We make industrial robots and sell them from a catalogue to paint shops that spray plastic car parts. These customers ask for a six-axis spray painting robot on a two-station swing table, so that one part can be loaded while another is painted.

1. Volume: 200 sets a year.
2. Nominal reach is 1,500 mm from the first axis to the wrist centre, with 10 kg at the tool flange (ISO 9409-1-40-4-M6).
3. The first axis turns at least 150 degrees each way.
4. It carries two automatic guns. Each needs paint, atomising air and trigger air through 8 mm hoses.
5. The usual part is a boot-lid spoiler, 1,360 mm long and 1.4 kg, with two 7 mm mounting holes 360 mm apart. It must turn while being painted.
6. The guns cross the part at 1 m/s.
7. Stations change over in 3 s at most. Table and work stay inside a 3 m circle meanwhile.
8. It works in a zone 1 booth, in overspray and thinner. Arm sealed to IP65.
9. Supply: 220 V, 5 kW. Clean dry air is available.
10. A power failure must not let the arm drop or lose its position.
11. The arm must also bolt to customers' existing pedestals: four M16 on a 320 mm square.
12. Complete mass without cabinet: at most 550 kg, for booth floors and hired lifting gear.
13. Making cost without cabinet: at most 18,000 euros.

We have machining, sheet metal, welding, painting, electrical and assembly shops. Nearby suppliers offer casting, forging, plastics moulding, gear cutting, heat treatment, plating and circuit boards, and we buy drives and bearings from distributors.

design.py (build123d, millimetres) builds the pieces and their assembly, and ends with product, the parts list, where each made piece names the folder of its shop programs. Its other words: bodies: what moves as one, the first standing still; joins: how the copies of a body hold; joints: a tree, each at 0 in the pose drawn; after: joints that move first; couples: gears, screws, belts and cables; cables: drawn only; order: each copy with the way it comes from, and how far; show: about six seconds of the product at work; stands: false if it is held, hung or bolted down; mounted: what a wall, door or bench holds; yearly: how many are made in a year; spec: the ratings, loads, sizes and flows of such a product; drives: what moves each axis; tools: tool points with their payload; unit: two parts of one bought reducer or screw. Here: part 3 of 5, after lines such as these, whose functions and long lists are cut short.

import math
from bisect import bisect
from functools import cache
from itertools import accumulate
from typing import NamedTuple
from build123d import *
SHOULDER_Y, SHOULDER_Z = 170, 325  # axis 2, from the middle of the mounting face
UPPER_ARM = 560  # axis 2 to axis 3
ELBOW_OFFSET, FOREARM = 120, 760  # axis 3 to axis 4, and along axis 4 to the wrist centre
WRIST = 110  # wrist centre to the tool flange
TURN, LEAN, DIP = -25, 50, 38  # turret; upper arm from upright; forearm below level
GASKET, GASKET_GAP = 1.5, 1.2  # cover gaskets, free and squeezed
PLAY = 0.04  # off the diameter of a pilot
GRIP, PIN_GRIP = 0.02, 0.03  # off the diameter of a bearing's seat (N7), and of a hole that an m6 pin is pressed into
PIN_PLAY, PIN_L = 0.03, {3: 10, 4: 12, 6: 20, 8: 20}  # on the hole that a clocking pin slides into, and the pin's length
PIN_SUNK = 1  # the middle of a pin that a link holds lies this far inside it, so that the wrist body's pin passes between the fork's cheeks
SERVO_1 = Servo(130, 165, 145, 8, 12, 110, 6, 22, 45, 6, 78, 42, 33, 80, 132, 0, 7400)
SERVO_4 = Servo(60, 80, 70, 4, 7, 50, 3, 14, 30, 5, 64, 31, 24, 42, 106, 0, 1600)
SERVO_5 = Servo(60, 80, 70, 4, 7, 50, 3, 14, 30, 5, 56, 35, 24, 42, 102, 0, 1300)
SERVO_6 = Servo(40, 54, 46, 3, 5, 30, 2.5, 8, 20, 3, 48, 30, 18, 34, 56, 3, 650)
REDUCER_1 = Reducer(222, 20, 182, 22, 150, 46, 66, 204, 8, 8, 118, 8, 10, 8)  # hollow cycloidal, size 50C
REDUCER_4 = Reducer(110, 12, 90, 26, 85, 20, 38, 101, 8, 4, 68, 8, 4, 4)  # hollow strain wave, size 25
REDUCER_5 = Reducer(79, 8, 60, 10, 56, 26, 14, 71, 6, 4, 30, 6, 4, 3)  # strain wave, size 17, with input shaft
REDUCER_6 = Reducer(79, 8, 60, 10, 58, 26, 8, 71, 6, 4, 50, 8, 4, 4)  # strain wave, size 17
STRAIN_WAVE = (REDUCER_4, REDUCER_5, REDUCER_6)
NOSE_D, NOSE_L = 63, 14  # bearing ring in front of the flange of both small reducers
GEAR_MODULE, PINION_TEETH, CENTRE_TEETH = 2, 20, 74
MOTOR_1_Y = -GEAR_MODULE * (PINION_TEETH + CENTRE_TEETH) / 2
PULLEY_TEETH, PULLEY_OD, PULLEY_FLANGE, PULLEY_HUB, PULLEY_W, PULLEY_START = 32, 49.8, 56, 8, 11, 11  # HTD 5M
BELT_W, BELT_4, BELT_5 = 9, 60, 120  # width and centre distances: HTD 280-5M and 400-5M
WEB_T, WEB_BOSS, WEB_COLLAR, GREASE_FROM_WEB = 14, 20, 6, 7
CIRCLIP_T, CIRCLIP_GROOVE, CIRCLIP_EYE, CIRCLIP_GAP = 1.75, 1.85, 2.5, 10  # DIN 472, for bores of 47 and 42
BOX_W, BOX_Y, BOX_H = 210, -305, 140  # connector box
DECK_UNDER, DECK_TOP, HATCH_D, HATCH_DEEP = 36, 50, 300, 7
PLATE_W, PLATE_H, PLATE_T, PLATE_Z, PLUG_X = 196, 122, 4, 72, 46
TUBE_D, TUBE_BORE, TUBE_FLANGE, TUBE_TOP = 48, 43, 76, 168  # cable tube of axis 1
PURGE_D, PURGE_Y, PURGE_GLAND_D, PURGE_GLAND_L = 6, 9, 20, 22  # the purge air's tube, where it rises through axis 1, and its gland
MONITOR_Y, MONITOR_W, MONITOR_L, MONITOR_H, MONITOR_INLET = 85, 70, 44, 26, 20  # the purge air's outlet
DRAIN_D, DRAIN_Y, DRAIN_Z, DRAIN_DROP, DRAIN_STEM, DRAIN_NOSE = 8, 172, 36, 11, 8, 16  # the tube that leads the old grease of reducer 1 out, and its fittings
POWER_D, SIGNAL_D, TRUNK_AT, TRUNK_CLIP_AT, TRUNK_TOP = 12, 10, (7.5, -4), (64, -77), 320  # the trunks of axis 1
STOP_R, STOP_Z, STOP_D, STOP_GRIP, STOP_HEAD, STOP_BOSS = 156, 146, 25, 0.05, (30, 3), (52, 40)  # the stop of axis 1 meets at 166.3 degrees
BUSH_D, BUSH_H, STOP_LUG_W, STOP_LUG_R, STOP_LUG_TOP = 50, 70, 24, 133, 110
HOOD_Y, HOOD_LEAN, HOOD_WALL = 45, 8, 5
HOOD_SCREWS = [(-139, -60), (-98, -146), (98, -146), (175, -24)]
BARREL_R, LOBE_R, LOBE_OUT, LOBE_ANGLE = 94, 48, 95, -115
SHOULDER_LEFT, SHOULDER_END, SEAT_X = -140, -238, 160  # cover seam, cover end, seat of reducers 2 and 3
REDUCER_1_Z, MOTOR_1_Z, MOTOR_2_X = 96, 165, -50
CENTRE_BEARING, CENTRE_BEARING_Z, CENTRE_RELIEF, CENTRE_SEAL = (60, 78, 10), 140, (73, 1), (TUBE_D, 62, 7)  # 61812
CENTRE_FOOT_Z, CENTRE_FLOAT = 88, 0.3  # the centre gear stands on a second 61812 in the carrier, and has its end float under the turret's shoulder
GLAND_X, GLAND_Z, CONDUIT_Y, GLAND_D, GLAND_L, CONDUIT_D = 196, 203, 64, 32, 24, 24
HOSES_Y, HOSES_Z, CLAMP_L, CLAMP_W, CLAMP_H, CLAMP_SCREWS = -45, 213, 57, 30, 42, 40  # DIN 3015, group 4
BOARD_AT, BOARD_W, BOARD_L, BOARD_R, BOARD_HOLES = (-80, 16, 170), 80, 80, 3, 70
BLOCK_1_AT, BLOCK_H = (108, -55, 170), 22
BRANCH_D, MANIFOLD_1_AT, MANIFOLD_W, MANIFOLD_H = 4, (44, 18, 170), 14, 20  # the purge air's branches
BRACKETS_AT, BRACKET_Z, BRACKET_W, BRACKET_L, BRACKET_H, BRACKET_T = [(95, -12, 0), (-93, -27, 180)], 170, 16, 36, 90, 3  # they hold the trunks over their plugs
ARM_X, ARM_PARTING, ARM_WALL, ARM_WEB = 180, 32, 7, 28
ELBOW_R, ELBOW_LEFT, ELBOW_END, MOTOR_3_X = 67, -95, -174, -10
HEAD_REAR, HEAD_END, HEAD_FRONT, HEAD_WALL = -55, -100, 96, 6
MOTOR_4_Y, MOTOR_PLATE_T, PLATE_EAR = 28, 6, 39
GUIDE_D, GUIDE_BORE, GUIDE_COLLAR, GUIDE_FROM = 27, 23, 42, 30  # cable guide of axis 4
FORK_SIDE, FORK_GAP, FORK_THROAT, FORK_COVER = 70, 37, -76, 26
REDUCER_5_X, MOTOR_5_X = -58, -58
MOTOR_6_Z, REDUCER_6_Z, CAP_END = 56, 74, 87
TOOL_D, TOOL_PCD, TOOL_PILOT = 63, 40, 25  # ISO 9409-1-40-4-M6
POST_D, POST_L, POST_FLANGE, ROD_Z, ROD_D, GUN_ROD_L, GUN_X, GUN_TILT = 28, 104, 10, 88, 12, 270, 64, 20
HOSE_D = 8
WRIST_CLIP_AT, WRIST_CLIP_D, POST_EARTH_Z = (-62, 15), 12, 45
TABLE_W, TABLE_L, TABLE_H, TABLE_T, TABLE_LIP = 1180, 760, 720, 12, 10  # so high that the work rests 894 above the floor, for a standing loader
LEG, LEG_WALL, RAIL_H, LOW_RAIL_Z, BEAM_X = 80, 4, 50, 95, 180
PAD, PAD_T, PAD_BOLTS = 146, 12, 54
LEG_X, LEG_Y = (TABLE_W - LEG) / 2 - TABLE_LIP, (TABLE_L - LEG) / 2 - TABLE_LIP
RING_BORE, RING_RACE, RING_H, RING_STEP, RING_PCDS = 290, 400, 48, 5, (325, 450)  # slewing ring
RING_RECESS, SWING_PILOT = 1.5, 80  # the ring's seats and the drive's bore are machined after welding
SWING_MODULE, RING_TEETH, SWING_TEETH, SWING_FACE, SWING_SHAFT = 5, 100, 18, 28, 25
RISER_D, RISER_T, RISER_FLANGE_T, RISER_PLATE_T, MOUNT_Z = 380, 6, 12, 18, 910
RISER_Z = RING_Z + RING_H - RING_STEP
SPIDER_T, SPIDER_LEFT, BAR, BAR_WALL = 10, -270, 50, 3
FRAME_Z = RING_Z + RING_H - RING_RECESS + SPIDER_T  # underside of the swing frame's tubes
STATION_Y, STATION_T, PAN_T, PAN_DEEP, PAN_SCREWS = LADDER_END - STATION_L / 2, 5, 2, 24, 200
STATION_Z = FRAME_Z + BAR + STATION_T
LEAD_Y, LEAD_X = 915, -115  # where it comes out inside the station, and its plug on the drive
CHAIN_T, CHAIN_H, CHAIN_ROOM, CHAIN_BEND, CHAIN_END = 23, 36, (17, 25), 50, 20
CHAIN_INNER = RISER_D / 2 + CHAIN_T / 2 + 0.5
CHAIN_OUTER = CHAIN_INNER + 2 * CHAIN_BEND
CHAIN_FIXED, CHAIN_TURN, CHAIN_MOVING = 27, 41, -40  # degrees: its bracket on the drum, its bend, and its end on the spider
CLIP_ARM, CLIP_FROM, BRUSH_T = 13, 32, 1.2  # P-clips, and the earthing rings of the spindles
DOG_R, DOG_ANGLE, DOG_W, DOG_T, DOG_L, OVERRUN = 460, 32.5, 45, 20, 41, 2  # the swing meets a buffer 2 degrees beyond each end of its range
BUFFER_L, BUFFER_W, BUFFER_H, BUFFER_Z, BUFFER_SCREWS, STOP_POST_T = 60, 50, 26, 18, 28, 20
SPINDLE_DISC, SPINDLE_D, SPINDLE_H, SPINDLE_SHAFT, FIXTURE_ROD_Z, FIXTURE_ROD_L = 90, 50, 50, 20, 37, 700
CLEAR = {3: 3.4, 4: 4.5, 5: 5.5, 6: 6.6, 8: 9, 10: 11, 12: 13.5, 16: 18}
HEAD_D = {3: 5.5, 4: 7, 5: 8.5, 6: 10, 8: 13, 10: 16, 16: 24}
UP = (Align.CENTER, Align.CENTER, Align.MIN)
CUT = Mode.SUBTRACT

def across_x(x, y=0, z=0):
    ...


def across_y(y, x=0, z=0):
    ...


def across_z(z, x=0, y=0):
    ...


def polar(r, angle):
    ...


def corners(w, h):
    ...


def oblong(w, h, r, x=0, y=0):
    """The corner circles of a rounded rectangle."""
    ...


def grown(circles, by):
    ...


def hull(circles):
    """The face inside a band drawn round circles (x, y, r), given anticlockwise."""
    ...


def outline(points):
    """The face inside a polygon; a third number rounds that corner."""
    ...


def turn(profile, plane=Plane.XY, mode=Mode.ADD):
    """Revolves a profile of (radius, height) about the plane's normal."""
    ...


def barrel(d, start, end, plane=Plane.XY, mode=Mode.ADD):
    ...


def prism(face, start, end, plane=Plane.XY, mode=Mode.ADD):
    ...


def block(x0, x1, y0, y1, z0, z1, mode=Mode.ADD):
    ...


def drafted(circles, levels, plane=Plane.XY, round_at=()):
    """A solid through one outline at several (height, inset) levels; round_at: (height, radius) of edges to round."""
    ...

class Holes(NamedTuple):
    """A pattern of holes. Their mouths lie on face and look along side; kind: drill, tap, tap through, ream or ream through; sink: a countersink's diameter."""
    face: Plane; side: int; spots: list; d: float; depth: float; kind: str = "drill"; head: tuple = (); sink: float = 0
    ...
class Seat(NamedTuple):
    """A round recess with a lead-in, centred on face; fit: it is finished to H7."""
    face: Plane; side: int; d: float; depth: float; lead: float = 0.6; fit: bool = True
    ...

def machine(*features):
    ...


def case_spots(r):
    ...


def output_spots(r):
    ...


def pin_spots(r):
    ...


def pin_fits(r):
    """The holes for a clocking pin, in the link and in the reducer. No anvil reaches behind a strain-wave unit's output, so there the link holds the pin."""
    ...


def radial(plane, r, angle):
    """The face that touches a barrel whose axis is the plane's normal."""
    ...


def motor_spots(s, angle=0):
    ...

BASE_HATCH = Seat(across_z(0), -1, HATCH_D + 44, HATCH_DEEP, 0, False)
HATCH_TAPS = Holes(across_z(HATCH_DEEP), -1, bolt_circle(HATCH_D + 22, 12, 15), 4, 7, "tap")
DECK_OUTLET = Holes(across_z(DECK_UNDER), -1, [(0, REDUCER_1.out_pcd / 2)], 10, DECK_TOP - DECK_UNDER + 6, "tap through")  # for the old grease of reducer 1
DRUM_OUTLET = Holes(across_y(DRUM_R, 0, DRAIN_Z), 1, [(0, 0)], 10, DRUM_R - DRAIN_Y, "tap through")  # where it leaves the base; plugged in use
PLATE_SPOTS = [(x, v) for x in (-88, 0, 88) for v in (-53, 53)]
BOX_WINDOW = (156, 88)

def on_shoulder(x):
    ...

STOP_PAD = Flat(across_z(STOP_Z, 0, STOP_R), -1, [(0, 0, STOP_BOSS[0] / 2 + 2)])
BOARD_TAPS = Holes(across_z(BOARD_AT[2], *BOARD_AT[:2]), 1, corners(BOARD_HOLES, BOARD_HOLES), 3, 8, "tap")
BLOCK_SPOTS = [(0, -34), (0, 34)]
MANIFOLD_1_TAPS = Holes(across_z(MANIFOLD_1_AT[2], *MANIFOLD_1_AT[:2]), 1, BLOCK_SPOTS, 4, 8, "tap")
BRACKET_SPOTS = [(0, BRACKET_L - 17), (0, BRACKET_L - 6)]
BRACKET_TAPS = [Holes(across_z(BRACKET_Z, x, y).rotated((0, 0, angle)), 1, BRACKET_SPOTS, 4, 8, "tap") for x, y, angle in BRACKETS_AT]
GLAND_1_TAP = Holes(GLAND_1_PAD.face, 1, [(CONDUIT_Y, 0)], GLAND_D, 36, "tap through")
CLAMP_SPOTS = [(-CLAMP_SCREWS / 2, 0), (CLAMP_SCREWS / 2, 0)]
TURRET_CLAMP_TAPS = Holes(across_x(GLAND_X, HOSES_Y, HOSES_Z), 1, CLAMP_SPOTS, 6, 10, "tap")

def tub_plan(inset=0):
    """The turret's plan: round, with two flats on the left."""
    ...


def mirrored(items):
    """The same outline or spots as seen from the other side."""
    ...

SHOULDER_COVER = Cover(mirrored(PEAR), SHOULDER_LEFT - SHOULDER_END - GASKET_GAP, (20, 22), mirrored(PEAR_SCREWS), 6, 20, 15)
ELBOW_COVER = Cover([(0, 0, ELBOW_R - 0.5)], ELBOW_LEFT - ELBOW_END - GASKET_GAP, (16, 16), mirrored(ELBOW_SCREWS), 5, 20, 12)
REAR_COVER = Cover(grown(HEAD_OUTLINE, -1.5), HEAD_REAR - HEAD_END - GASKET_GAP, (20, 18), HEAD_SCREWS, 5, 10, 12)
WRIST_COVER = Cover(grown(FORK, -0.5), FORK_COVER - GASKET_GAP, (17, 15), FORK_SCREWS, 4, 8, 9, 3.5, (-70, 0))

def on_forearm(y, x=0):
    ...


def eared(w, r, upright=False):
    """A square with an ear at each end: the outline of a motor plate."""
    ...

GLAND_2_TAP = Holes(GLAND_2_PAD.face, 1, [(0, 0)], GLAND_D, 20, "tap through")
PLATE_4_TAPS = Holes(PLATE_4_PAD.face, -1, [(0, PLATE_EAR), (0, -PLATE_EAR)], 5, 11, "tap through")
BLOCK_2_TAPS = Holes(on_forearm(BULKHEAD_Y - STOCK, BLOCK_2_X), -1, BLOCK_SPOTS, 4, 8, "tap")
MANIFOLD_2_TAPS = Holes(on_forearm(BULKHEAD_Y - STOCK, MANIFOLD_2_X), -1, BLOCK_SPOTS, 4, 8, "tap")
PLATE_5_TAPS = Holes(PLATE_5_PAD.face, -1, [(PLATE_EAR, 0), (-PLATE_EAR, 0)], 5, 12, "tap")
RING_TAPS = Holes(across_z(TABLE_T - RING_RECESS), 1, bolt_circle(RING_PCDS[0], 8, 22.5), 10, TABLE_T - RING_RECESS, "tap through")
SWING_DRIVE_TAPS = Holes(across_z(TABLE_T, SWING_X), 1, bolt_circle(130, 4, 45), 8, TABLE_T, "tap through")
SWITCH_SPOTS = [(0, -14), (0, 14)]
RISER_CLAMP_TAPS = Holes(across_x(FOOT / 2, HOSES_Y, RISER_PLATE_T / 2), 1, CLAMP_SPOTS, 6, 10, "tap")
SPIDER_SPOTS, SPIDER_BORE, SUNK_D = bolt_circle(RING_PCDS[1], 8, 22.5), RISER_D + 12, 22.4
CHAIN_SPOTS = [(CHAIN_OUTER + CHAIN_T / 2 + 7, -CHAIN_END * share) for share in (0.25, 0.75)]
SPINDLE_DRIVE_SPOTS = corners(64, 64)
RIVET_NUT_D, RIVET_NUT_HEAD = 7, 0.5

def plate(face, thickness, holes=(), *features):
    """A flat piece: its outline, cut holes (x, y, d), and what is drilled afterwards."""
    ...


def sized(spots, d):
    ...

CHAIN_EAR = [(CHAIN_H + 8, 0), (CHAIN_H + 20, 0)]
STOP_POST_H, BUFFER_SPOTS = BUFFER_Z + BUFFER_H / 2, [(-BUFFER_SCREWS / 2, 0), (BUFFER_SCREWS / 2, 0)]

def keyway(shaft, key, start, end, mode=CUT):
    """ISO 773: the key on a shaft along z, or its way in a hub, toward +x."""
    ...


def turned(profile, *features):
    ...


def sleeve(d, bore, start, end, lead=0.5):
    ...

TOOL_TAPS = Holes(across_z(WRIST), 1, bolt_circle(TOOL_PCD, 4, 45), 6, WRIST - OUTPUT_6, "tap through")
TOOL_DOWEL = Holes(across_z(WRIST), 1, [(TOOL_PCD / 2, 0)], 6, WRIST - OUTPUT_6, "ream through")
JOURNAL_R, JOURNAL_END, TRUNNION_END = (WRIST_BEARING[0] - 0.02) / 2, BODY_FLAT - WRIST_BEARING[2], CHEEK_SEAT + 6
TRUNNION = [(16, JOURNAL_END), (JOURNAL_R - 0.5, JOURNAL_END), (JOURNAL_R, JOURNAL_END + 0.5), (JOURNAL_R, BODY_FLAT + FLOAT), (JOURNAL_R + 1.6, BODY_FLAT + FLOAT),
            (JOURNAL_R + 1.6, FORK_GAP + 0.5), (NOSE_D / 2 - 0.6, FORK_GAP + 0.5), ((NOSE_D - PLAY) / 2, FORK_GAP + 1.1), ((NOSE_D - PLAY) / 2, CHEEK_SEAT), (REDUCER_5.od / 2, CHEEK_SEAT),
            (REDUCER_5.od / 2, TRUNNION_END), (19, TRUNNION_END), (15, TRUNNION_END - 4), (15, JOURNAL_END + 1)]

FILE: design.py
TRUNNION_HOLES = Holes(across_z(TRUNNION_END), 1, case_spots(REDUCER_5), 4.5, 6)


def make_trunnion():
    return turned(TRUNNION, TRUNNION_HOLES)


POST_SPIGOT = (TOOL_PILOT - PLAY) / 2
GUN_POST = [(0, -4), (POST_SPIGOT - 0.6, -4), (POST_SPIGOT, -3.4), (POST_SPIGOT, 0), (TOOL_D / 2, 0), (TOOL_D / 2, POST_FLANGE - 0.8), (TOOL_D / 2 - 0.8, POST_FLANGE),
            (POST_D / 2, POST_FLANGE, 0.8), (POST_D / 2, POST_L - 1), (POST_D / 2 - 1, POST_L), (0, POST_L)]
POST_HOLES = Holes(across_z(0), -1, TOOL_TAPS.spots, 6.6, POST_FLANGE)
POST_DOWEL = Holes(across_z(0), -1, TOOL_DOWEL.spots, 6 - PIN_GRIP, POST_FLANGE, "ream through")
POST_ROD_HOLE = Holes(across_x(POST_D / 2, 0, ROD_Z), 1, [(0, 0)], ROD_D + 0.2, POST_D)
POST_TAP = Holes(across_z(POST_L), 1, [(0, 0)], 6, POST_L - ROD_Z - 3, "tap through")
POST_EARTH_TAP = Holes(radial(across_z(POST_EARTH_Z), POST_D / 2, 0), 1, [(0, 0)], 6, 8, "tap")


def make_gun_post():
    return turned(GUN_POST, POST_HOLES, POST_DOWEL, POST_ROD_HOLE, POST_TAP, POST_EARTH_TAP)


# ================================================================== gears
def teeth(module, count, backlash):
    """An involute spur gear of 20 degrees, with a tooth on +x."""
    r, angle = module * count / 2, math.radians(20)
    base, root, tip = r * math.cos(angle), r - 1.25 * module, r + module
    inv = lambda a: math.tan(a) - a
    half = lambda at: math.degrees((math.pi * module / 2 - backlash) / (2 * r) + inv(angle) - inv(math.acos(min(base / at, 1))))
    low = max(base, root)
    radii = [low + (tip - low) * t for t in (0, 0.08, 0.25, 0.55, 1)]
    edges = []
    for k in range(count):
        mid, step = 360 * k / count, 360 / count
        at = lambda radius, a: (*polar(radius, mid + a), 0)
        flanks = [[at(q, s * half(q)) for q in radii] for s in (-1, 1)]
        edges += [Edge.make_spline(flanks[0]), Edge.make_three_point_arc(flanks[0][-1], at(tip, 0), flanks[1][-1]), Edge.make_spline(flanks[1][::-1])]
        foot = half(low)
        if low > root:  # a root fillet of 0.4 modules
            fillet = [(q := root + up * module, (half(low) * low + math.degrees(out * module)) / q) for up, out in ((0.4, 0.01), (0.12, 0.13), (0, 0.41))]
            for s, flank in zip((-1, 1), flanks):
                points = [at(q, s * a) for q, a in fillet]
                edges += [Edge.make_line(flank[0], points[0]), Edge.make_three_point_arc(*points)]
            foot = fillet[-1][1]
        edges.append(Edge.make_three_point_arc(at(root, foot), at(root, step / 2), at(root, step - foot)))
    return Face(Wire(edges))


BACKLASH = 0.06  # of a module
RETAINER_T = 3
PINION_FROM, PINION_FACE, PINION_END, PINION_HUB = 9, 26, 46, 34  # from the motor's flange
PINION_TAP = Holes(across_y(PINION_HUB / 2, 0, 16), 1, [(0, 0)], 5, 8, "tap through")


def make_pinion():
    with BuildPart() as p:
        prism(teeth(GEAR_MODULE, PINION_TEETH, BACKLASH * GEAR_MODULE), PINION_FACE, PINION_END)
        barrel(PINION_HUB, PINION_FROM, PINION_FACE)
        Seat(across_z(PINION_FROM), -1, SERVO_1.shaft, PINION_END - PINION_FROM).cut()
        keyway(SERVO_1.shaft, SERVO_1.key, PINION_FROM, PINION_END)
        PINION_TAP.cut()
    return p.part


def make_swing_pinion():
    with BuildPart() as p:
        prism(teeth(SWING_MODULE, SWING_TEETH, BACKLASH * SWING_MODULE), 0, SWING_FACE)
        Seat(Plane.XY, -1, SWING_SHAFT, SWING_FACE).cut()
        keyway(SWING_SHAFT, 8, 0, SWING_FACE)
    return p.part


def make_retaining_washer():
    return plate(hull([(0, 0, 20)]), RETAINER_T, [(0, 0, 9)])

# ================================================================== plates, gaskets and the board
PLUG_SPOTS = corners(32, 83)  # size 10B housing
PLUG_TAPS = Holes(across_z(PLATE_T), 1, [(s * PLUG_X + u, v) for s in (1, -1) for u, v in PLUG_SPOTS], 4, PLATE_T, "tap through")
MOTOR_PLATE_TAPS = Holes(across_z(MOTOR_PLATE_T), 1, motor_spots(SERVO_4), 4, MOTOR_PLATE_T, "tap through")


def make_connector_plate():
    face = hull(oblong(PLATE_W, PLATE_H, 6)) - [hull(oblong(35, 66, 2, s * PLUG_X)) for s in (1, -1)]
    return plate(face, PLATE_T, sized(PLATE_SPOTS, 5.5), PLUG_TAPS)


MONITOR_SPOTS = [(s * (MONITOR_W / 2 + 6), 0) for s in (1, -1)]
MONITOR_TAPS = Holes(across_z(0, 0, MONITOR_Y), -1, MONITOR_SPOTS, 4, 3, "tap through")
HATCH_CLIP_TAPS = Holes(across_z(3), 1, [(s * TRUNK_CLIP_AT[0], TRUNK_CLIP_AT[1]) for s in (1, -1)], 4, 3, "tap through")
PURGE_TAP = Holes(Plane.XY, -1, [(0, PURGE_Y)], PURGE_GLAND_D, 3, "tap through")


def make_bottom_cover():
    return plate(hull([(0, 0, BASE_HATCH.d / 2 - 2)]), 3, [(0, MONITOR_Y, MONITOR_INLET + 0.5), *sized(HATCH_TAPS.spots, 4.5)], PURGE_TAP, MONITOR_TAPS, HATCH_CLIP_TAPS)


BRACKET_HOLES = Holes(across_z(BRACKET_T), 1, BRACKET_SPOTS, CLEAR[4], BRACKET_T)
BRACKET_CLIP_TAP = Holes(across_y(0, 0, BRACKET_H - 8), -1, [(0, 0)], 4, BRACKET_T, "tap through")


@cache
def make_trunk_bracket():
    t = BRACKET_T
    with BuildPart() as p:
        prism(outline([(0, BRACKET_H), (0, 0, 2 * t), (BRACKET_L, 0), (BRACKET_L, t), (t, t, t), (t, BRACKET_H)]), -BRACKET_W / 2, BRACKET_W / 2, Plane.YZ)
        machine(BRACKET_HOLES, BRACKET_CLIP_TAP)
    return p.part


def motor_plate(upright):
    """Its slots lie along the belt, to tension it."""
    slots = [hull([(u - 1.5, v, 2.75), (u + 1.5, v, 2.75)]) for u, v in (PLATE_4_TAPS if upright else PLATE_5_TAPS).spots]
    return plate(hull(eared(62, 9, upright)) - slots, MOTOR_PLATE_T, [(0, 0, SERVO_4.pilot + 0.3)], MOTOR_PLATE_TAPS)


def make_motor_plate_4():
    return motor_plate(True)


def make_motor_plate_5():
    return motor_plate(False)


def gasket(outer, inner, spots, bolt):
    ears = [hull([(u, v, CLEAR[bolt] / 2 + 3.5)]) for u, v in spots]
    return plate(outer - (inner - ears), GASKET, sized(spots, CLEAR[bolt]))


def cover_gasket(cover):
    return gasket(hull(grown(cover.circles, -0.3)), hull(grown(cover.circles, -6.5)), cover.spots, cover.bolt)


def make_shoulder_gasket():
    return cover_gasket(SHOULDER_COVER)


def make_elbow_gasket():
    return cover_gasket(ELBOW_COVER)


def make_rear_gasket():
    return cover_gasket(REAR_COVER)


@cache
def make_wrist_gasket():
    return cover_gasket(WRIST_COVER)


def make_hood_gasket():
    return gasket(tub_plan(4) - hull(oblong(500, 300, 1, 0, HOOD_Y + 146)), tub_plan(12), HOOD_SCREWS, 6)


def make_bottom_gasket():
    return gasket(hull([(0, 0, BASE_HATCH.d / 2 - 2)]), hull([(0, 0, HATCH_D / 2 + 2)]), HATCH_TAPS.spots, 4)


def make_connector_gasket():
    return gasket(hull(oblong(PLATE_W, PLATE_H, 6)), hull(oblong(*BOX_WINDOW, 10)), PLATE_SPOTS, 5)


BOARD_T, CELL_X, CELL_PEGS = 1.6, -28, (6, 23.24)  # Keystone 2460 holder for an AA cell


def make_encoder_board():
    """Fans the encoder trunk out to the six motors, and carries their back-up cell."""
    return plate(hull(oblong(BOARD_W, BOARD_L, BOARD_R)), BOARD_T, [*sized(BOARD_TAPS.spots, 3.2), *sized([(CELL_X + s * CELL_PEGS[0], s * CELL_PEGS[1]) for s in (1, -1)], 2.64)])


# ================================================================== bought: servo motors, with the flange on z = 0 and the shaft up
SHAFT_6_TAP = Holes(across_z(SERVO_6.shaft_l), 1, [(0, 0)], 3, 6, "tap")


def servo_section(s):
    reach = HEAD_D[s.bolt] / 2 + 1.5
    return hull(oblong(s.frame, s.frame, 2)) - [hull([(u, v, reach), (2 * u, 2 * v, reach)]) for u, v in motor_spots(s)]


def plug_size(s):
    return max(round(s.frame * 0.15), 7)


def plug_point(s, which):
    """Where the power lead (1) or the encoder lead (-1) leaves its plug."""
    return s.frame / 2 + s.plug_out, which * plug_size(s) * 0.6, -s.plug_at


def plugs(s):
    w = plug_size(s) / 2
    for which in (1, -1):
        x, y, z = plug_point(s, which)
        block(s.encoder_d / 2 - 6, x, y - w, y + w, z - w, z + w)


def face_ring(s):
    """Bore and cord of the O-ring round a main motor's pilot."""
    return (s.pilot + 6, 2.5) if s.frame > 100 else (s.pilot + 3, 2)


@cache
def make_stator(s):
    with BuildPart() as p:
        prism(hull(oblong(s.frame, s.frame, 2)) & hull([(0, 0, s.corner / 2)]), -s.flange, 0)
        prism(servo_section(s), -s.stator, -s.flange)
        turn([(0, 0), ((s.pilot - PLAY) / 2, 0), ((s.pilot - PLAY) / 2, s.pilot_h - 0.5), (s.pilot / 2 - 0.5, s.pilot_h), (0, s.pilot_h)])
        barrel(s.shaft + 0.1, -s.stator, s.pilot_h, mode=CUT)
        barrel(s.frame / 2 + 1, -s.stator, -s.flange - 3, mode=CUT)
        Holes(Plane.XY, 1, motor_spots(s), CLEAR[s.bolt], s.flange).cut()
        if s.frame >= 80:
            bore, cord = face_ring(s)
            prism(hull([(0, 0, bore / 2 + 1.35 * cord)]) - hull([(0, 0, bore / 2)]), -0.8 * cord, 0, mode=CUT)
    return p.part


@cache
def make_rotor(s):
    with BuildPart() as p:
        barrel(s.shaft - 0.02, -s.stator - s.brake - s.encoder / 2, s.shaft_l)
        barrel(s.frame / 2, 0.2 - s.stator, -s.flange - 3.2)
        barrel(s.frame * 0.65, -s.stator - 11, -s.stator - 7)  # brake disc
        keyway(s.shaft, s.key, s.pilot_h + 5, s.shaft_l - 2, Mode.ADD)
        if s is SERVO_6:
            SHAFT_6_TAP.cut()
    return p.part


@cache
def make_brake(s):
    with BuildPart() as p:
        prism(servo_section(s), -s.stator - s.brake, -s.stator)
        if s.plug_at < s.stator + s.brake:
            plugs(s)
        barrel(s.shaft + 0.1, -s.stator - s.brake, -s.stator, mode=CUT)
        barrel(s.frame * 0.65 + 2, -s.stator - 11.3, -s.stator - 6.7, mode=CUT)
    return p.part


@cache
def make_encoder(s):
    front = -s.stator - s.brake
    with BuildPart() as p:
        turn([(0, front), (s.encoder_d / 2, front), (s.encoder_d / 2, front - s.encoder, 4), (0, front - s.encoder)])
        if s.plug_at > s.stator + s.brake:
            plugs(s)
        barrel(s.shaft + 1, front - s.encoder / 2 - 1, front, mode=CUT)
    return p.part


# ================================================================== bought: reducers
def case_holes(r):
    return Holes(across_z(r.flange), 1, case_spots(r), CLEAR[r.bolt], r.flange)


def output_taps(r):
    return Holes(across_z(r.out), 1, output_spots(r), r.out_bolt, 20 if r.out_bolt > 4 else 11, "tap")


def output_pin(r):
    return Holes(across_z(r.out), 1, pin_spots(r), pin_fits(r)[1], PIN_L[r.pin] / 2)


def pin_place(r):
    """The middle of a reducer's clocking pin; z points out of the piece that holds it."""
    at = output_pin(r).places()[0]
    return at * Pos(0, 0, PIN_SUNK) * Rot(180, 0, 0) if r in STRAIN_WAVE else at


def pilot_ring(r):
    """Bore and cord of the O-ring in a cycloidal reducer's pilot."""
    return r.pilot - 4, 2.5


def races(r, gap):
    """The outside of a cycloidal reducer's carrier, with its two angular-contact rows."""
    a, rear, front = r.out_d / 2 + gap, 2 - r.behind, r.flange
    return [p for z in (rear + 4, front - 12) for p in ((a, z - gap), (a + 2.5, z + 2), (a + 2.5, z + 6), (a, z + 8 + gap))]


@cache
def make_cycloid_case(r):
    a, b = r.out_d / 2 + 0.05, (r.pilot - PLAY) / 2
    with BuildPart() as p:
        turn([(a, -r.behind), *races(r, 0.05), (a, r.flange), (r.od / 2 - 0.8, r.flange), (r.od / 2, r.flange - 0.8), (r.od / 2, 0), (b, 0), (b, -8), (b - 2, -8), (b - 2, -11.4),
              (b, -11.4), (b, 1 - r.behind), (b - 1, -r.behind)])
        case_holes(r).cut()
    return p.part


CARRIER_TOP = REDUCER_1_Z + REDUCER_1.behind - 2
CARRIER_BEARING = Seat(across_z(REDUCER_1_Z - CARRIER_TOP), -1, CENTRE_BEARING[1], CARRIER_TOP - CENTRE_FOOT_Z)  # H7; its shoulder carries the centre gear
CARRIER_RELIEF = Seat(CARRIER_BEARING.face.offset(CARRIER_BEARING.depth), -1, *CENTRE_RELIEF, 0, False)


@cache
def make_cycloid_carrier(r):
    a = (r.out_d - PLAY) / 2
    with BuildPart() as p:
        turn([(a, 2 - r.behind), *races(r, -PLAY / 2), (a, r.out - 0.6), (a - 0.6, r.out), (r.bore / 2, r.out), (r.bore / 2, 2 - r.behind)])
        machine(output_taps(r), output_pin(r))
        if r is REDUCER_1:
            Holes(across_z(r.out), 1, mirrored(DECK_OUTLET.spots), 8, r.out + r.behind).cut()  # the grease's way through the gears
            machine(CARRIER_BEARING, CARRIER_RELIEF)
    return p.part


def make_centre_gear():
    """The hollow input of reducer 1, with a journal and a shoulder at each end; in the turret's heights."""
    d, od, w = CENTRE_BEARING
    low, high = CENTRE_FOOT_Z + w, CENTRE_BEARING_Z - CENTRE_FLOAT
    with BuildPart() as p:
        prism(teeth(GEAR_MODULE, CENTRE_TEETH, BACKLASH * GEAR_MODULE), 121, 135)
        barrel(od - 2, low + 2, 121)  # the small gear that drives the cranks
        barrel(d + 4, low, high)
        barrel(d, low - w + 0.5, high + w - 0.5)
        chamfer([face.edge() for face in (p.faces().sort_by(Axis.Z)[end] for end in (0, -1))], 0.6)
        barrel(TUBE_D + 3, 0, 200, mode=CUT)
    return p.part


def input_hub(s):
    return 40 if s.frame > 100 else 35


def input_tap(s):
    return Holes(across_y(input_hub(s) / 2, 0, 28), 1, [(0, 0)], 6, (input_hub(s) - s.shaft) / 2 + 1, "tap through")


@cache
def make_input_gear(s, r, w, motor_x):
    """From the motor's flange, through the web's seal and bearing, to the spur stage inside the carrier."""
    hub, neck, journal = input_hub(s) / 2, r.bore / 2 - 3, (w.bearing[0] - 0.02) / 2
    web, end = w.x - motor_x, SEAT_X + r.out - 5 - motor_x
    with BuildPart() as p:
        turn([(s.shaft / 2, s.pilot_h + 0.5), (hub, s.pilot_h + 0.5), (hub, s.shaft_l + 6), (neck, s.shaft_l + 18), (neck, web - WEB_BOSS - 6), (journal, web - WEB_BOSS),
              (journal, web + 1), (neck, web + 9), (neck, end - 24), (r.bore / 2 - 0.3, end - 20), (r.bore / 2 - 0.3, end), (0, end), (0, s.shaft_l), (s.shaft / 2, s.shaft_l)])
        keyway(s.shaft, s.key, 0, s.shaft_l)
        input_tap(s).cut()
    return p.part


def cup_r(r):
    return 32 if r is REDUCER_4 else 21.5


@cache
def make_wave_case(r):
    """Circular spline and the outer ring of the crossed roller bearing. That of axis 6 is open at the back, and slides over the generator on its motor."""
    a, b, c, web = r.out_d / 2 + 0.05, (r.pilot - PLAY) / 2, cup_r(r) + 0.1, r.out - 15
    nose = [(a, r.flange)] if r is REDUCER_4 else [(a, r.flange + NOSE_L), ((NOSE_D - PLAY) / 2, r.flange + NOSE_L), ((NOSE_D - PLAY) / 2, r.flange)]
    hub = r.bore / 2 + 0.05
    back = [(c + 1, -r.behind), (c, 1 - r.behind)] if r is REDUCER_6 else [(hub, -r.behind), (hub, 1.5 - r.behind), (c, 1.5 - r.behind)]
    with BuildPart() as p:
        turn([*back, (c, web - 0.1), (a, web - 0.1), (a, web + 1), (a + 1.2, web + 3), (a, web + 5), *nose,
              (r.od / 2, r.flange), (r.od / 2, 0), (b, 0), (b, 0.6 - r.behind), (b - 0.6, -r.behind)])
        case_holes(r).cut()
    return p.part


@cache
def make_flexspline(r):
    """The thin cup, with the output ring."""
    a, c, web, bore = (r.out_d - PLAY) / 2, cup_r(r), r.out - 15, (r.bore / 2 + 0.05) * (r is REDUCER_4)
    with BuildPart() as p:
        turn([(c - 0.8, 2 - r.behind), (c, 2 - r.behind), (c, web), (a, web), (a, web + 1.05), (a + 1.2, web + 3), (a, web + 4.95), (a, r.out - 0.5), (a - 0.5, r.out),
              (bore, r.out), (bore, web), (c - 0.8, web)])
        machine(output_taps(r), output_pin(r))
    return p.part


@cache
def make_wave_generator(r):
    with BuildPart() as p:
        cam = cup_r(r) - 0.85
        turn([(0, 1.7 - r.behind), (cam, 1.7 - r.behind), (cam, 9.4 - r.behind), (cam - 0.6, 10 - r.behind), (0, 10 - r.behind)])
        if r is REDUCER_4:
            barrel(r.bore, MOTOR_4_Y + PULLEY_START + PULLEY_HUB - HEAD_FRONT, r.out - 1)
            barrel(GUIDE_D + 2, -60, 60, mode=CUT)
        elif r is REDUCER_5:
            barrel(r.bore, -SERVO_5.shaft_l, 8)
            keyway(r.bore, SERVO_5.key, 2 - SERVO_5.shaft_l, -PULLEY_START - 1, Mode.ADD)
        else:
            end = MOTOR_6_Z + SERVO_6.shaft_l - REDUCER_6_Z
            barrel(r.bore + 8, -r.behind - 2, end + 3)
            barrel(r.bore, -20, end, mode=CUT)
            barrel(CLEAR[3], end, end + 3, mode=CUT)
            keyway(r.bore, SERVO_6.key, -20, end)
    return p.part


# ================================================================== bought: belts, bearings, seals
PULLEY_TAP = Holes(across_y(15, 0, PULLEY_HUB / 2), 1, [(0, 0)], 4, 9, "tap through")
HOLLOW_PULLEY_TAP = Holes(across_y(25, 0, PULLEY_HUB / 2), 1, [(0, 0)], 4, 7, "tap through")


@cache
def make_pulley(bore, flanged):
    """The motors' pulleys have flanges and guide the belts; the driven ones have none, so that a belt slides on."""
    keyed, top, lip = bore == SERVO_4.shaft, PULLEY_HUB + PULLEY_W + 2, 1 if flanged else 0
    with BuildPart() as p:
        barrel(PULLEY_OD, PULLEY_HUB + lip, top - lip)
        with Locations((0, 0, PULLEY_HUB + lip)), PolarLocations(PULLEY_OD / 2 - 0.6, PULLEY_TEETH):
            Cylinder(1.55, top - PULLEY_HUB - 2 * lip, align=UP, mode=CUT)
        barrel(30 if keyed else 50, 0, PULLEY_HUB)
        if flanged:
            barrel(PULLEY_FLANGE, PULLEY_HUB, PULLEY_HUB + lip)
            barrel(PULLEY_FLANGE, top - lip, top)
        barrel(bore, 0, top, mode=CUT)
        if keyed:
            keyway(bore, SERVO_4.key, 0, top)
        (PULLEY_TAP if keyed else HOLLOW_PULLEY_TAP).cut()
    return p.part


@cache
def make_belt(centres):  # its back only, without the teeth
    loop = lambda r: hull([(0, 0, r), (centres, 0, r)])
    return plate(loop(PULLEY_OD / 2 + 1.7) - loop(PULLEY_OD / 2), BELT_W)


@cache
def make_bearing_ring(size, inner):
    d, od, w = size
    race = d / 2 + (od - d) * 0.17
    a, s = (d / 2, -0.02) if inner else (od / 2, 0.02)
    back = 0 if inner else 0.3
    lip = a if inner else a - (od - d) * 0.15
    face = [(a, 0.3), (a + 0.3, 0), (race + s, 0)] if inner else [(a, 0.3), (a - 0.3, 0), (lip, 0), (lip, back), (race + s, back)]
    return turned([*face, (race + s, w * 0.3), (race + s - 0.8, w / 2), (race + s, w * 0.7), *[(x, w - z) for x, z in face[::-1]]])


def make_circlip(w):
    """DIN 472, as it sits in its groove, with its gap toward +x."""
    groove, back, lug = w.circlip
    eye = (groove / 2 - lug + CIRCLIP_EYE, CIRCLIP_GAP / 2 + CIRCLIP_EYE)
    along = math.sqrt(eye[0] ** 2 - eye[1] ** 2)
    with BuildPart() as p:
        barrel(groove, 0, CIRCLIP_T)
        barrel(groove - 2 * back + 2, 0, CIRCLIP_T, across_z(0, 1), CUT)
        block(0, groove, -eye[1], eye[1], 0, CIRCLIP_T, CUT)
        with Locations((along, eye[1]), (along, -eye[1])):
            Cylinder(CIRCLIP_EYE, CIRCLIP_T, align=UP)
            Cylinder(CIRCLIP_EYE / 2, CIRCLIP_T, align=UP, mode=CUT)
    return p.part


@cache
def make_oil_seal(d, od, w):
    return turned([(d / 2 - 0.2, 0), (od / 2, 0), (od / 2, w), (od / 2 - 1.5, w), (od / 2 - 1.5, 1.5), (d / 2 + 2, 1.5), (d / 2 + 2, w - 2), (d / 2 - 0.2, w - 2)])


@cache
def make_o_ring(bore, cord):
    with BuildPart() as p:
        Torus((bore + cord) / 2, cord / 2)
    return p.part


def make_stop_bush():
    return turned(sleeve(BUSH_D, STOP_D, -BUSH_H, 0, 1))


BUFFER_TAPS = Holes(across_x(BUFFER_L), 1, BUFFER_SPOTS, 6, 11, "tap")


@cache
def make_swing_buffer():
    """From its face on x = 0; 50 of polyurethane and a steel back of 10 are drawn as one"""
    with BuildPart() as p:
        prism(hull(oblong(BUFFER_W, BUFFER_H, 2)), 0, BUFFER_L, Plane.YZ)
        BUFFER_TAPS.cut()
    return p.part


# ================================================================== bought: the swing table's drives
RING_OUTER_TAPS = Holes(across_z(RING_H), 1, SPIDER_SPOTS, 10, 22, "tap")
SWING_END = TABLE_T + 2 + SWING_FACE - 1
SWING_END_TAP = Holes(across_z(SWING_END), 1, [(0, 0)], 8, 19, "tap")
SPINDLE_DRIVE_TAPS = Holes(Plane.XY, 1, SPINDLE_DRIVE_SPOTS, 6, 14, "tap")


def ball_track(gap):
    r = RING_RACE / 2 + gap
    return [(r, 15), (r + 8, 23), (r, 31)]


def make_ring_inner():
    r, top = RING_RACE / 2 - 0.05, RING_H - RING_STEP
    return turned([(RING_BORE / 2, 0), (r, 0), *ball_track(-0.05), (r, top), (RING_BORE / 2, top)], Holes(across_z(top), 1, RING_TAPS.spots, 11, top))


def make_ring_outer():
    r = RING_RACE / 2 + 0.05
    with BuildPart() as p:
        prism(teeth(SWING_MODULE, RING_TEETH, BACKLASH * SWING_MODULE), RING_STEP, RING_H)
        turn([(0, 0), (r, 0), *ball_track(0.05), (r, RING_H), (0, RING_H)], mode=CUT)
        RING_OUTER_TAPS.cut()
    return p.part


def make_swing_drive():
    with BuildPart() as p:
        prism(hull(oblong(115, 115, 8)), -12, 0)
        barrel(SWING_PILOT - PLAY, 0, 8)
        barrel(90, -95, -12)
        prism(hull(oblong(80, 80, 10)), -218, -95)
        barrel(66, -246, -218)
        block(36, 54, -14, 14, -212, -196)
        turn([(0, -50), (20.05, -50), (20.05, -20), (16.05, -20), (16.05, 8), (0, 8)], mode=CUT)
        Holes(Plane.XY, 1, SWING_DRIVE_TAPS.spots, 9, 12).cut()
    return p.part


def make_swing_output():
    with BuildPart() as p:
        turn([(0, -49.9), (20, -49.9), (20, -20.1), (16, -20.1), (16, TABLE_T + 2), (SWING_SHAFT / 2 - 0.01, TABLE_T + 2), (SWING_SHAFT / 2 - 0.01, SWING_END), (0, SWING_END)])
        keyway(SWING_SHAFT, 8, TABLE_T + 4, SWING_END - 2, Mode.ADD)
        SWING_END_TAP.cut()
    return p.part


@cache
def make_spindle_drive():
    with BuildPart() as p:
        prism(hull(oblong(80, 80, 5)), -62, 0)
        barrel(50, 0, 4)
        prism(hull(oblong(56, 56, 8, 0, -32)), -165, -40, Plane.YZ)
        block(LEAD_X - 10, LEAD_X + 10, -36, -26, -34, -16)
        turn([(0, -45), (25.05, -45), (25.05, -15), (14.05, -15), (14.05, 4), (0, 4)], mode=CUT)
        SPINDLE_DRIVE_TAPS.cut()
    return p.part


@cache
def make_spindle_output():
    r, neck = SPINDLE_SHAFT / 2 - 0.01, STATION_T + 8
    with BuildPart() as p:
        turn([(0, -44.9), (25, -44.9), (25, -15.1), (14, -15.1), (14, neck), (r, neck), (r, neck + 28), (0, neck + 28)])
        keyway(SPINDLE_SHAFT, 6, neck + 2, neck + 26, Mode.ADD)
    return p.part


@cache
def make_switch():
    with BuildPart() as p:
        prism(hull(oblong(18, 38, 3)), 0, 4)
        prism(hull(oblong(18, 18, 3)), 4, 31)
        Holes(across_z(4), 1, SWITCH_SPOTS, 4.5, 4).cut()
    return p.part


@cache
def make_earthing_ring():
    """Its carbon fibres, which brush the drive's shaft, are drawn as a close bore"""
    return plate(hull(oblong(78, 78, 6)), BRUSH_T, [(0, 0, 28.1), *sized(SPINDLE_DRIVE_SPOTS, 6.6)])


def chain_section(r):
    """Across the chain, in a plane through the axis of its arc."""
    return Plane.XZ * (hull(oblong(CHAIN_T, CHAIN_H, 1, r, CHAIN_H / 2)) - hull(oblong(*CHAIN_ROOM, 1, r, CHAIN_H / 2)))


def make_cable_chain():
    start, edge = CHAIN_FIXED + math.degrees(CHAIN_END / RISER_D) + 0.2, CHAIN_OUTER + CHAIN_T / 2
    bend, end = Pos(*polar(CHAIN_INNER + CHAIN_BEND, CHAIN_TURN)), Plane.XY.rotated((0, 0, CHAIN_MOVING))
    with BuildPart() as p:
        revolve(Rot(0, 0, start) * chain_section(CHAIN_INNER), Axis.Z, CHAIN_TURN - start)
        revolve(bend * Rot(0, 0, CHAIN_TURN) * chain_section(CHAIN_BEND), Axis.Z.located(bend), 180)
        revolve(end * chain_section(CHAIN_OUTER), Axis.Z, CHAIN_TURN - CHAIN_MOVING)
        extrude(end * chain_section(CHAIN_OUTER), CHAIN_END, dir=-end.y_dir)
        prism(outline([(edge - 2, -CHAIN_END), (edge + 13, -CHAIN_END), (edge + 13, 0), (edge - 2, 0)]), 0, 3, end)
        Holes(end.offset(3), 1, CHAIN_SPOTS, CLEAR[4], 3).cut()
    return p.part


def make_chain_bracket():
    """The chain's fixed end, with its back on x = 0; it rides half a millimetre over the spider."""
    with BuildPart() as p:
        block(0, CHAIN_T, -CHAIN_END / 2, CHAIN_END / 2, 0.5, CHAIN_H)
        block(0, 3, -7, 7, CHAIN_H, CHAIN_EAR[1][0] + 6)
        prism(hull(oblong(*CHAIN_ROOM, 1, CHAIN_INNER - RISER_D / 2, CHAIN_H / 2)), -CHAIN_END, CHAIN_END, Plane.XZ, CUT)
        Holes(across_x(3), 1, [(0, z) for z, _ in CHAIN_EAR], CLEAR[4], 3).cut()
    return p.part


# ================================================================== bought: plugs, fittings and guns
HOOD_END, GLAND_STEM, LUG_T, LUG_L = 96, {20: 9, 32: 12}, 1, 20
PLUG_END = HOOD_END + GLAND_L
PLUG_GLAND_TAP = Holes(across_z(HOOD_END), 1, [(0, 0)], GLAND_D, GLAND_STEM[GLAND_D] + 1, "tap through")
CODE_PINS, CODE_D, CODE_L = {"power": (12, 26), "signal": (-12, 26)}, 4, 12  # neither plug goes on the other's socket, or on its own turned round
AIR_WAY = 4  # through each insert, from the hood into the connector box


def make_socket(kind):
    """A size 10B bulkhead housing with its two locking levers."""
    with BuildPart() as p:
        prism(hull(oblong(43, 93, 4)), 0, 4)
        prism(hull(oblong(43, 73, 5)), 4, 28)
        prism(hull(oblong(33, 64, 2)), -12, 0)
        barrel(CODE_D, 28, 28 + CODE_L, across_z(0, *CODE_PINS[kind]))
        for v in (-22, 22):
            prism(hull([(v, 12, 6), (v * 1.25, 36, 4)]), 21.5, 23.5, Plane.YZ)
            prism(hull([(v, 12, 6), (v * 1.25, 36, 4)]), -23.5, -21.5, Plane.YZ)
        Holes(across_z(4), 1, PLUG_SPOTS, 4.5, 4).cut()
        barrel(AIR_WAY, -12, 28, mode=CUT)
    return p.part


def make_plug(kind):
    with BuildPart() as p:
        add(drafted(oblong(42.8, 73, 6), [(28, 0), (HOOD_END, 1)], round_at=[(HOOD_END, 2)]))
        barrel(CODE_D + 0.4, 28, 29 + CODE_L, across_z(0, *CODE_PINS[kind]), CUT)
        barrel(AIR_WAY, 28, HOOD_END, mode=CUT)
        PLUG_GLAND_TAP.cut()
    return p.part


@cache
def make_hose_clamp():
    """Its two halves are drawn as one"""
    with BuildPart() as p:
        prism(hull(oblong(CLAMP_L, CLAMP_W, 6)), 0, CLAMP_H)
        barrel(3 * HOSE_D + 0.3, -CLAMP_W, CLAMP_W, across_y(0, 0, CLAMP_H / 2), CUT)
        Holes(across_z(CLAMP_H), 1, CLAMP_SPOTS, CLEAR[6], CLAMP_H, head=(11, 10)).cut()
    return p.part


def make_purge_monitor():
    """It hangs under the bottom cover, on an O-ring round its inlet, and comes off through the table's bed."""
    with BuildPart() as p:
        prism(hull(oblong(MONITOR_W, MONITOR_L, 5)), 0, MONITOR_H)
        prism(hull([(*spot, 6) for spot in MONITOR_SPOTS]), 0, 3)
        barrel(MONITOR_INLET, -6, 0)
        barrel(MONITOR_INLET - 4, -6, MONITOR_H - 4, mode=CUT)
        Holes(across_z(3), 1, MONITOR_SPOTS, CLEAR[4], 3).cut()
    return p.part


def make_manifold(ports):
    """Shares the purge air out; each branch has a restrictor in its push-in port."""
    with BuildPart() as p:
        prism(hull([(*spot, 5) for spot in BLOCK_SPOTS]), 0, 4)
        prism(hull(oblong(MANIFOLD_W, 58, 1)), 0, MANIFOLD_H - 6)
        for v, d in ports.values():
            barrel(d + 4, MANIFOLD_H - 6, MANIFOLD_H, across_z(0, 0, v))
            barrel(d, 5, MANIFOLD_H, across_z(0, 0, v), CUT)
        barrel(5, -26, 26, across_y(0, 0, 7), CUT)
        Holes(across_z(4), 1, BLOCK_SPOTS, CLEAR[4], 4).cut()
    return p.part


def make_drain_fitting(elbow):
    """Screws into an M10 port and takes the grease tube, along z or, as a swivel elbow, along y."""
    mouth = across_y(0, 0, DRAIN_DROP) if elbow else Plane.XY
    with BuildPart() as p:
        with BuildSketch():
            RegularPolygon(7, 6, major_radius=False)
        extrude(amount=4)
        barrel(10, -DRAIN_STEM, 0)
        if elbow:
            barrel(12, 4, DRAIN_DROP + 6)
        barrel(DRAIN_D + 5, 0, DRAIN_NOSE, mouth)
        barrel(DRAIN_D - 2, -DRAIN_STEM, DRAIN_DROP + 3, mode=CUT)
        barrel(DRAIN_D, 2, DRAIN_NOSE, mouth, CUT)
    return p.part


@cache
def make_gland(d, cable_d, length):
    r, stem = d / 2, GLAND_STEM[d]
    with BuildPart() as p:
        with BuildSketch():
            RegularPolygon(gland_corner(d), 6)
        extrude(amount=7)
        turn([(0, -stem), (r, -stem), (r, 0), (r + 2, 0), (r + 2, length, 4), (0, length)])
        barrel(cable_d + 1, -stem, length, mode=CUT)
    return p.part


def gland_corner(d):
    return 0.7 * d


@cache
def make_lug():
    with BuildPart() as p:
        prism(hull([(0, 0, 6), (0, 10, 3)]), 0, LUG_T)
        barrel(6, 10, LUG_L, across_y(0, 0, 3))
        barrel(6.4, 0, LUG_T, mode=CUT)
    return p.part


@cache
def make_clip(d):
    ring = across_y(0, *in_clip(d)[::2])
    with BuildPart() as p:
        prism(hull(oblong(CLIP_ARM + 5, 10, 0.5, (CLIP_ARM - 5) / 2)), 0, 1)
        barrel(d + 1.8, -5, 5, ring)
        barrel(d, -5, 5, ring, CUT)
        barrel(CLEAR[4], 0, 1, mode=CUT)
    return p.part


def in_clip(d, along=0):
    return CLIP_ARM, along, d / 2 + 1.1


@cache
def make_grommet(hole, cable_d, wall=3):
    r, bore, lip = hole / 2, (cable_d + 1) / 2, hole / 16
    return turned([(bore, -2), (r + lip, -2, 1), (r + lip, 0), (r, 0), (r, wall), (r + lip, wall), (r + lip, wall + 2, 1), (bore, wall + 2)])


@cache
def make_plug_block():
    with BuildPart() as p:
        prism(hull(oblong(24, 78, 3)), 0, 4)
        prism(hull(oblong(24, 56, 1)), 4, BLOCK_H)
        with Locations((0, 0, BLOCK_H - 4)), GridLocations(12, 9, 2, 6):
            Box(7, 6, 4, align=UP, mode=CUT)
        Holes(across_z(4), 1, BLOCK_SPOTS, 4.5, 4).cut()
    return p.part


GUN_Y, GUN_PORTS, GUN_PORT_END = 27, [(-9, 2), (9, 2), (0, -14)], 58
GUN_TAP = Holes(across_y(-14), -1, [(0, 0)], 6, 9, "tap through")


@cache
def make_gun():
    """An automatic air spray gun: air cap toward +z, needle knob behind, ports for paint, atomising air and trigger air."""
    with BuildPart() as p:
        prism(hull(oblong(38, 36, 5, 0, GUN_Y)), -24, 16)
        block(-11, 11, -14, 12, -11, 11)
        turn([(0, -62), (9, -62, 2), (9, -50), (5, -50), (5, -46), (16, -46, 3), (16, -24), (13, 16), (13, 20), (17, 20), (17, 32), (12, 36), (3, 36), (1, 39), (0, 39)], across_z(0, 0, GUN_Y))
        for s in (1, -1):
            block(s * 8, s * 13, GUN_Y - 4, GUN_Y + 4, 33, 44)  # horns
            barrel(14, s * 19, s * 33, across_x(0, GUN_Y, -8))  # fan and air valves
        for x, z in GUN_PORTS:
            barrel(12, GUN_Y + 16, GUN_PORT_END, across_y(0, x, z))
        barrel(ROD_D + 0.1, -20, 20, Plane.YZ, CUT)
        x, z = GUN_PORTS[0]  # the paint's way
        barrel(5, GUN_Y - 3, GUN_PORT_END, across_y(0, x, z), CUT)
        barrel(4, x, 0, across_x(0, GUN_Y, z), CUT)
        turn([(0, z - 4), (2.5, z - 4), (2.5, 33), (0.5, 37), (0.5, 39), (0, 39)], across_z(0, 0, GUN_Y), CUT)
        GUN_TAP.cut()
    return p.part


# ================================================================== bought: screws, washers and pins
KEY = {3: 2.5, 4: 3, 5: 4, 6: 5, 8: 6, 10: 8, 16: 14}
BUTTON = {4: (7.6, 2.2, 2.5), 5: (9.5, 2.75, 3), 8: (14, 4.4, 5)}
SET_KEY = {4: 2, 5: 2.5, 6: 3, 10: 5}
WASHERS = {6: (6.4, 11, 0.7), 8: (8.4, 16, 1.6), 10: (10.5, 20, 2), 16: (17, 30, 3)}  # bore, outside, thickness; that for M6 is toothed


def split_size(size):
    norm, rest = size.split(" M")
    return norm, *map(int, rest.split("x"))

@cache
def make_screw(size):
    norm, d, length = split_size(size)
    r, tip = d / 2, min(0.12 * d, 0.6)
    shank = [(0, -length), (r - tip, -length), (r, tip - length), (r, 0)]
    with BuildPart() as p:
        if norm == "ISO4762":
            top, key, deep = d, KEY[d], 0.55 * d
            turn([*shank, (HEAD_D[d] / 2, 0), (HEAD_D[d] / 2, 0.9 * d), (HEAD_D[d] * 0.45, d), (0, d)])
        elif norm == "ISO7380":
            head, top, key = BUTTON[d]
            deep = 0.6 * top
            turn([*shank, (head / 2, 0), (head / 2, 0.15 * top), (head * 0.45, 0.4 * top), (head * 0.33, 0.8 * top), (head * 0.22, top), (0, top)])
        elif norm == "ISO10642":
            top, key, deep = 0, KEY[d] - 2, 0.44 * d
            turn([*shank[:3], (r, r - SUNK_D / 2), (SUNK_D / 2, 0), (0, 0)])
        else:
            top, key, deep = 0, SET_KEY[d], 0.39 * length
            turn([*shank, (0, 0)])
        with BuildSketch(across_z(top)):
            RegularPolygon(key / 2, 6, major_radius=False)
        extrude(amount=-deep, mode=CUT)
    return p.part


@cache
def make_floor_anchor():  # its shank goes 80 into the concrete, and is drawn only down to the floor
    with BuildPart() as p:
        turn([(0, 0), (6, 0), (6, PAD_T), (12, PAD_T), (12, PAD_T + 2.5), (6, PAD_T + 2.5), (6, PAD_T + 15), (5, PAD_T + 16), (0, PAD_T + 16)])
        with BuildSketch(across_z(PAD_T + 2.5)):
            RegularPolygon(9, 6, major_radius=False)
        extrude(amount=10.8)
    return p.part


@cache
def make_rivet_nut():  # drawn without the bulge that setting raises behind the wall
    return turned([(2.5, RIVET_NUT_HEAD), (4, RIVET_NUT_HEAD), (4, 0), (RIVET_NUT_D / 2, 0), (RIVET_NUT_D / 2, RIVET_NUT_HEAD - 12), (2.5, RIVET_NUT_HEAD - 12)])


@cache
def make_washer(bore, od, thickness):
    return plate(hull([(0, 0, od / 2)]), thickness, [(0, 0, bore)])


@cache
def make_dowel(d, length):
    return turned([(0, 0), (d / 2 - 0.6, 0), (d / 2, 0.6), (d / 2, length - 0.6), (d / 2 - 0.6, length), (0, length)])


# ================================================================== where the links stand
BASE = Pos(0, 0, MOUNT_Z)
TURRET = BASE * Rot(0, 0, TURN)
SHOULDER = TURRET * Pos(0, SHOULDER_Y, SHOULDER_Z) * Rot(-LEAN, 0, 0)
ARM = SHOULDER * Plane((ARM_X, 0, 0), (0, 0, 1), (1, 0, 0)).location
ELBOW = SHOULDER * Pos(0, 0, UPPER_ARM) * Rot(LEAN - DIP, 0, 0)
TUBE = ELBOW * on_forearm(0).location
CENTRE = ELBOW * Pos(0, FOREARM, ELBOW_OFFSET)
HAND = CENTRE * Rot(DIP - 90, 0, 0) * across_y(0).location  # z runs from the wrist centre through the flange
TOOL = HAND * Pos(0, 0, WRIST)
FLIP = Rot(180, 0, 0)
STATIONS = [Rot(0, 0, 0), Rot(0, 0, 180)]
BAR_Z = FRAME_Z + BAR / 2
SPINDLES = [s * Pos(0, STATION_Y, STATION_Z + 8) for s in STATIONS]
LEGS = [Pos(x, y) for x, y in corners(2 * LEG_X, 2 * LEG_Y)]
RAIL_ZS = (TABLE_H - TABLE_T - RAIL_H / 2, LOW_RAIL_Z)
SHOULDER_CAP = TURRET * on_shoulder(SHOULDER_LEFT - GASKET_GAP).location * FLIP
ELBOW_CAP = ELBOW * across_x(ELBOW_LEFT - GASKET_GAP).location * FLIP
REAR_CAP = ELBOW * on_forearm(HEAD_REAR - GASKET_GAP).location * FLIP
WRIST_CAPS = [CENTRE * across_x(FORK_SIDE + GASKET_GAP).location, CENTRE * across_x(-FORK_SIDE - GASKET_GAP).location * FLIP]

MOTOR_1 = TURRET * Pos(0, MOTOR_1_Y, MOTOR_1_Z) * FLIP
MOTOR_2 = TURRET * on_shoulder(MOTOR_2_X).location * Rot(0, 0, LOBE_ANGLE)
MOTOR_3 = ELBOW * across_x(MOTOR_3_X).location * Rot(0, 0, 90)
MOTOR_4 = ELBOW * on_forearm(MOTOR_4_Y, -BELT_4).location
PLATE_5 = CENTRE * across_x(MOTOR_5_X, -BELT_5).location * FLIP
MOTOR_5 = PLATE_5 * Rot(0, 0, 180)
MOTOR_6 = HAND * Pos(0, 0, MOTOR_6_Z)
CASE_1, CARRIER_1 = (at * Pos(0, 0, REDUCER_1_Z) * FLIP for at in (TURRET, BASE))
CENTRE_BEARINGS = [TURRET * Pos(0, 0, CENTRE_BEARING_Z - CENTRE_FLOAT), BASE * Pos(0, 0, CENTRE_FOOT_Z)]
CASE_2, CARRIER_2 = TURRET * on_shoulder(SEAT_X).location, ARM * Pos(0, 0, SEAT_X - ARM_X)
CASE_3, CARRIER_3 = ELBOW * across_x(SEAT_X).location, ARM * Pos(UPPER_ARM, 0, SEAT_X - ARM_X)
CASE_4 = TUBE * Pos(0, 0, HEAD_FRONT)
CASE_5, CARRIER_5 = (at * across_x(REDUCER_5_X).location for at in (CENTRE, HAND))
CASE_6 = HAND * Pos(0, 0, REDUCER_6_Z)
PULLEYS = [at * Pos(0, 0, PULLEY_START) for at in (MOTOR_4, MOTOR_5, CASE_5 * FLIP)]
HOLLOW_PULLEY = TUBE * Pos(0, 0, MOTOR_4_Y + PULLEY_START + 2 * PULLEY_HUB + PULLEY_W + 2) * FLIP
BELT_LIFT = Pos(0, 0, PULLEY_START + PULLEY_HUB + 2)
RIGHT_CHEEK = CENTRE * across_x(0).location
HATCH = BASE * Pos(0, 0, HATCH_DEEP - GASKET_GAP - 3)
PANEL = BASE * Plane((0, BOX_Y - GASKET_GAP, PLATE_Z), (1, 0, 0), (0, -1, 0)).location
SOCKETS = [PANEL * Pos(x, 0, PLATE_T) for x in (PLUG_X, -PLUG_X)]  # power, encoders
GLANDS = [TURRET * GLAND_1_TAP.places()[0], ELBOW * GLAND_2_TAP.places()[0], *(at * PLUG_GLAND_TAP.places()[0] for at in SOCKETS)]
PURGE_GLAND, MONITOR = HATCH * PURGE_TAP.places()[0], HATCH * MONITOR_TAPS.face.location * FLIP
DRAIN_ELBOW, DRAIN_UNION = BASE * DECK_OUTLET.places()[0] * Rot(0, 0, 180), BASE * DRUM_OUTLET.places(-DRUM_OUTLET.depth)[0] * FLIP
AXIS_1_STOP = TURRET * STOP_PAD.face.location
MANIFOLDS = [TURRET * MANIFOLD_1_TAPS.face.location, ELBOW * MANIFOLD_2_TAPS.face.location * FLIP]
BRACKETS = [TURRET * taps.face.location for taps in BRACKET_TAPS]
BLOCKS = [TURRET * Pos(*BLOCK_1_AT), ELBOW * BLOCK_2_TAPS.face.location * FLIP * Rot(0, 0, 180)]
GUNS = [TOOL * Pos(s * GUN_X, 0, ROD_Z) * Rot(s * GUN_TILT, 0, 0) for s in (1, -1)]
TOP = Pos(0, 0, TABLE_H - TABLE_T)
RISER_FLANGE, RISER_PLATE, SPIDER = Pos(0, 0, RISER_Z), Pos(0, 0, MOUNT_Z - RISER_PLATE_T), Pos(0, 0, FRAME_Z - SPIDER_T)
CHAIN, CHAIN_BRACKET = Pos(0, 0, FRAME_Z), Rot(0, 0, CHAIN_FIXED) * Pos(RISER_D / 2, 0, FRAME_Z)
CLAMPS = [RISER_PLATE * RISER_CLAMP_TAPS.face.location, TURRET * TURRET_CLAMP_TAPS.face.location]
DOG = Rot(0, 0, DOG_ANGLE) * Pos(DOG_R, 0, FRAME_Z - SPIDER_T - DOG_L)
STOPS = [Rot(0, 0, DOG_ANGLE + end) * Pos(DOG_R, 0, TABLE_H) * Rot(0, 0, ahead) * Pos(DOG_T / 2, 0) for end, ahead in ((-OVERRUN, -90), (180 + OVERRUN, 90))]  # each buffer's face
STOP_POSTS = [at * Pos(BUFFER_L + STOP_POST_T / 2, 0) for at in STOPS]
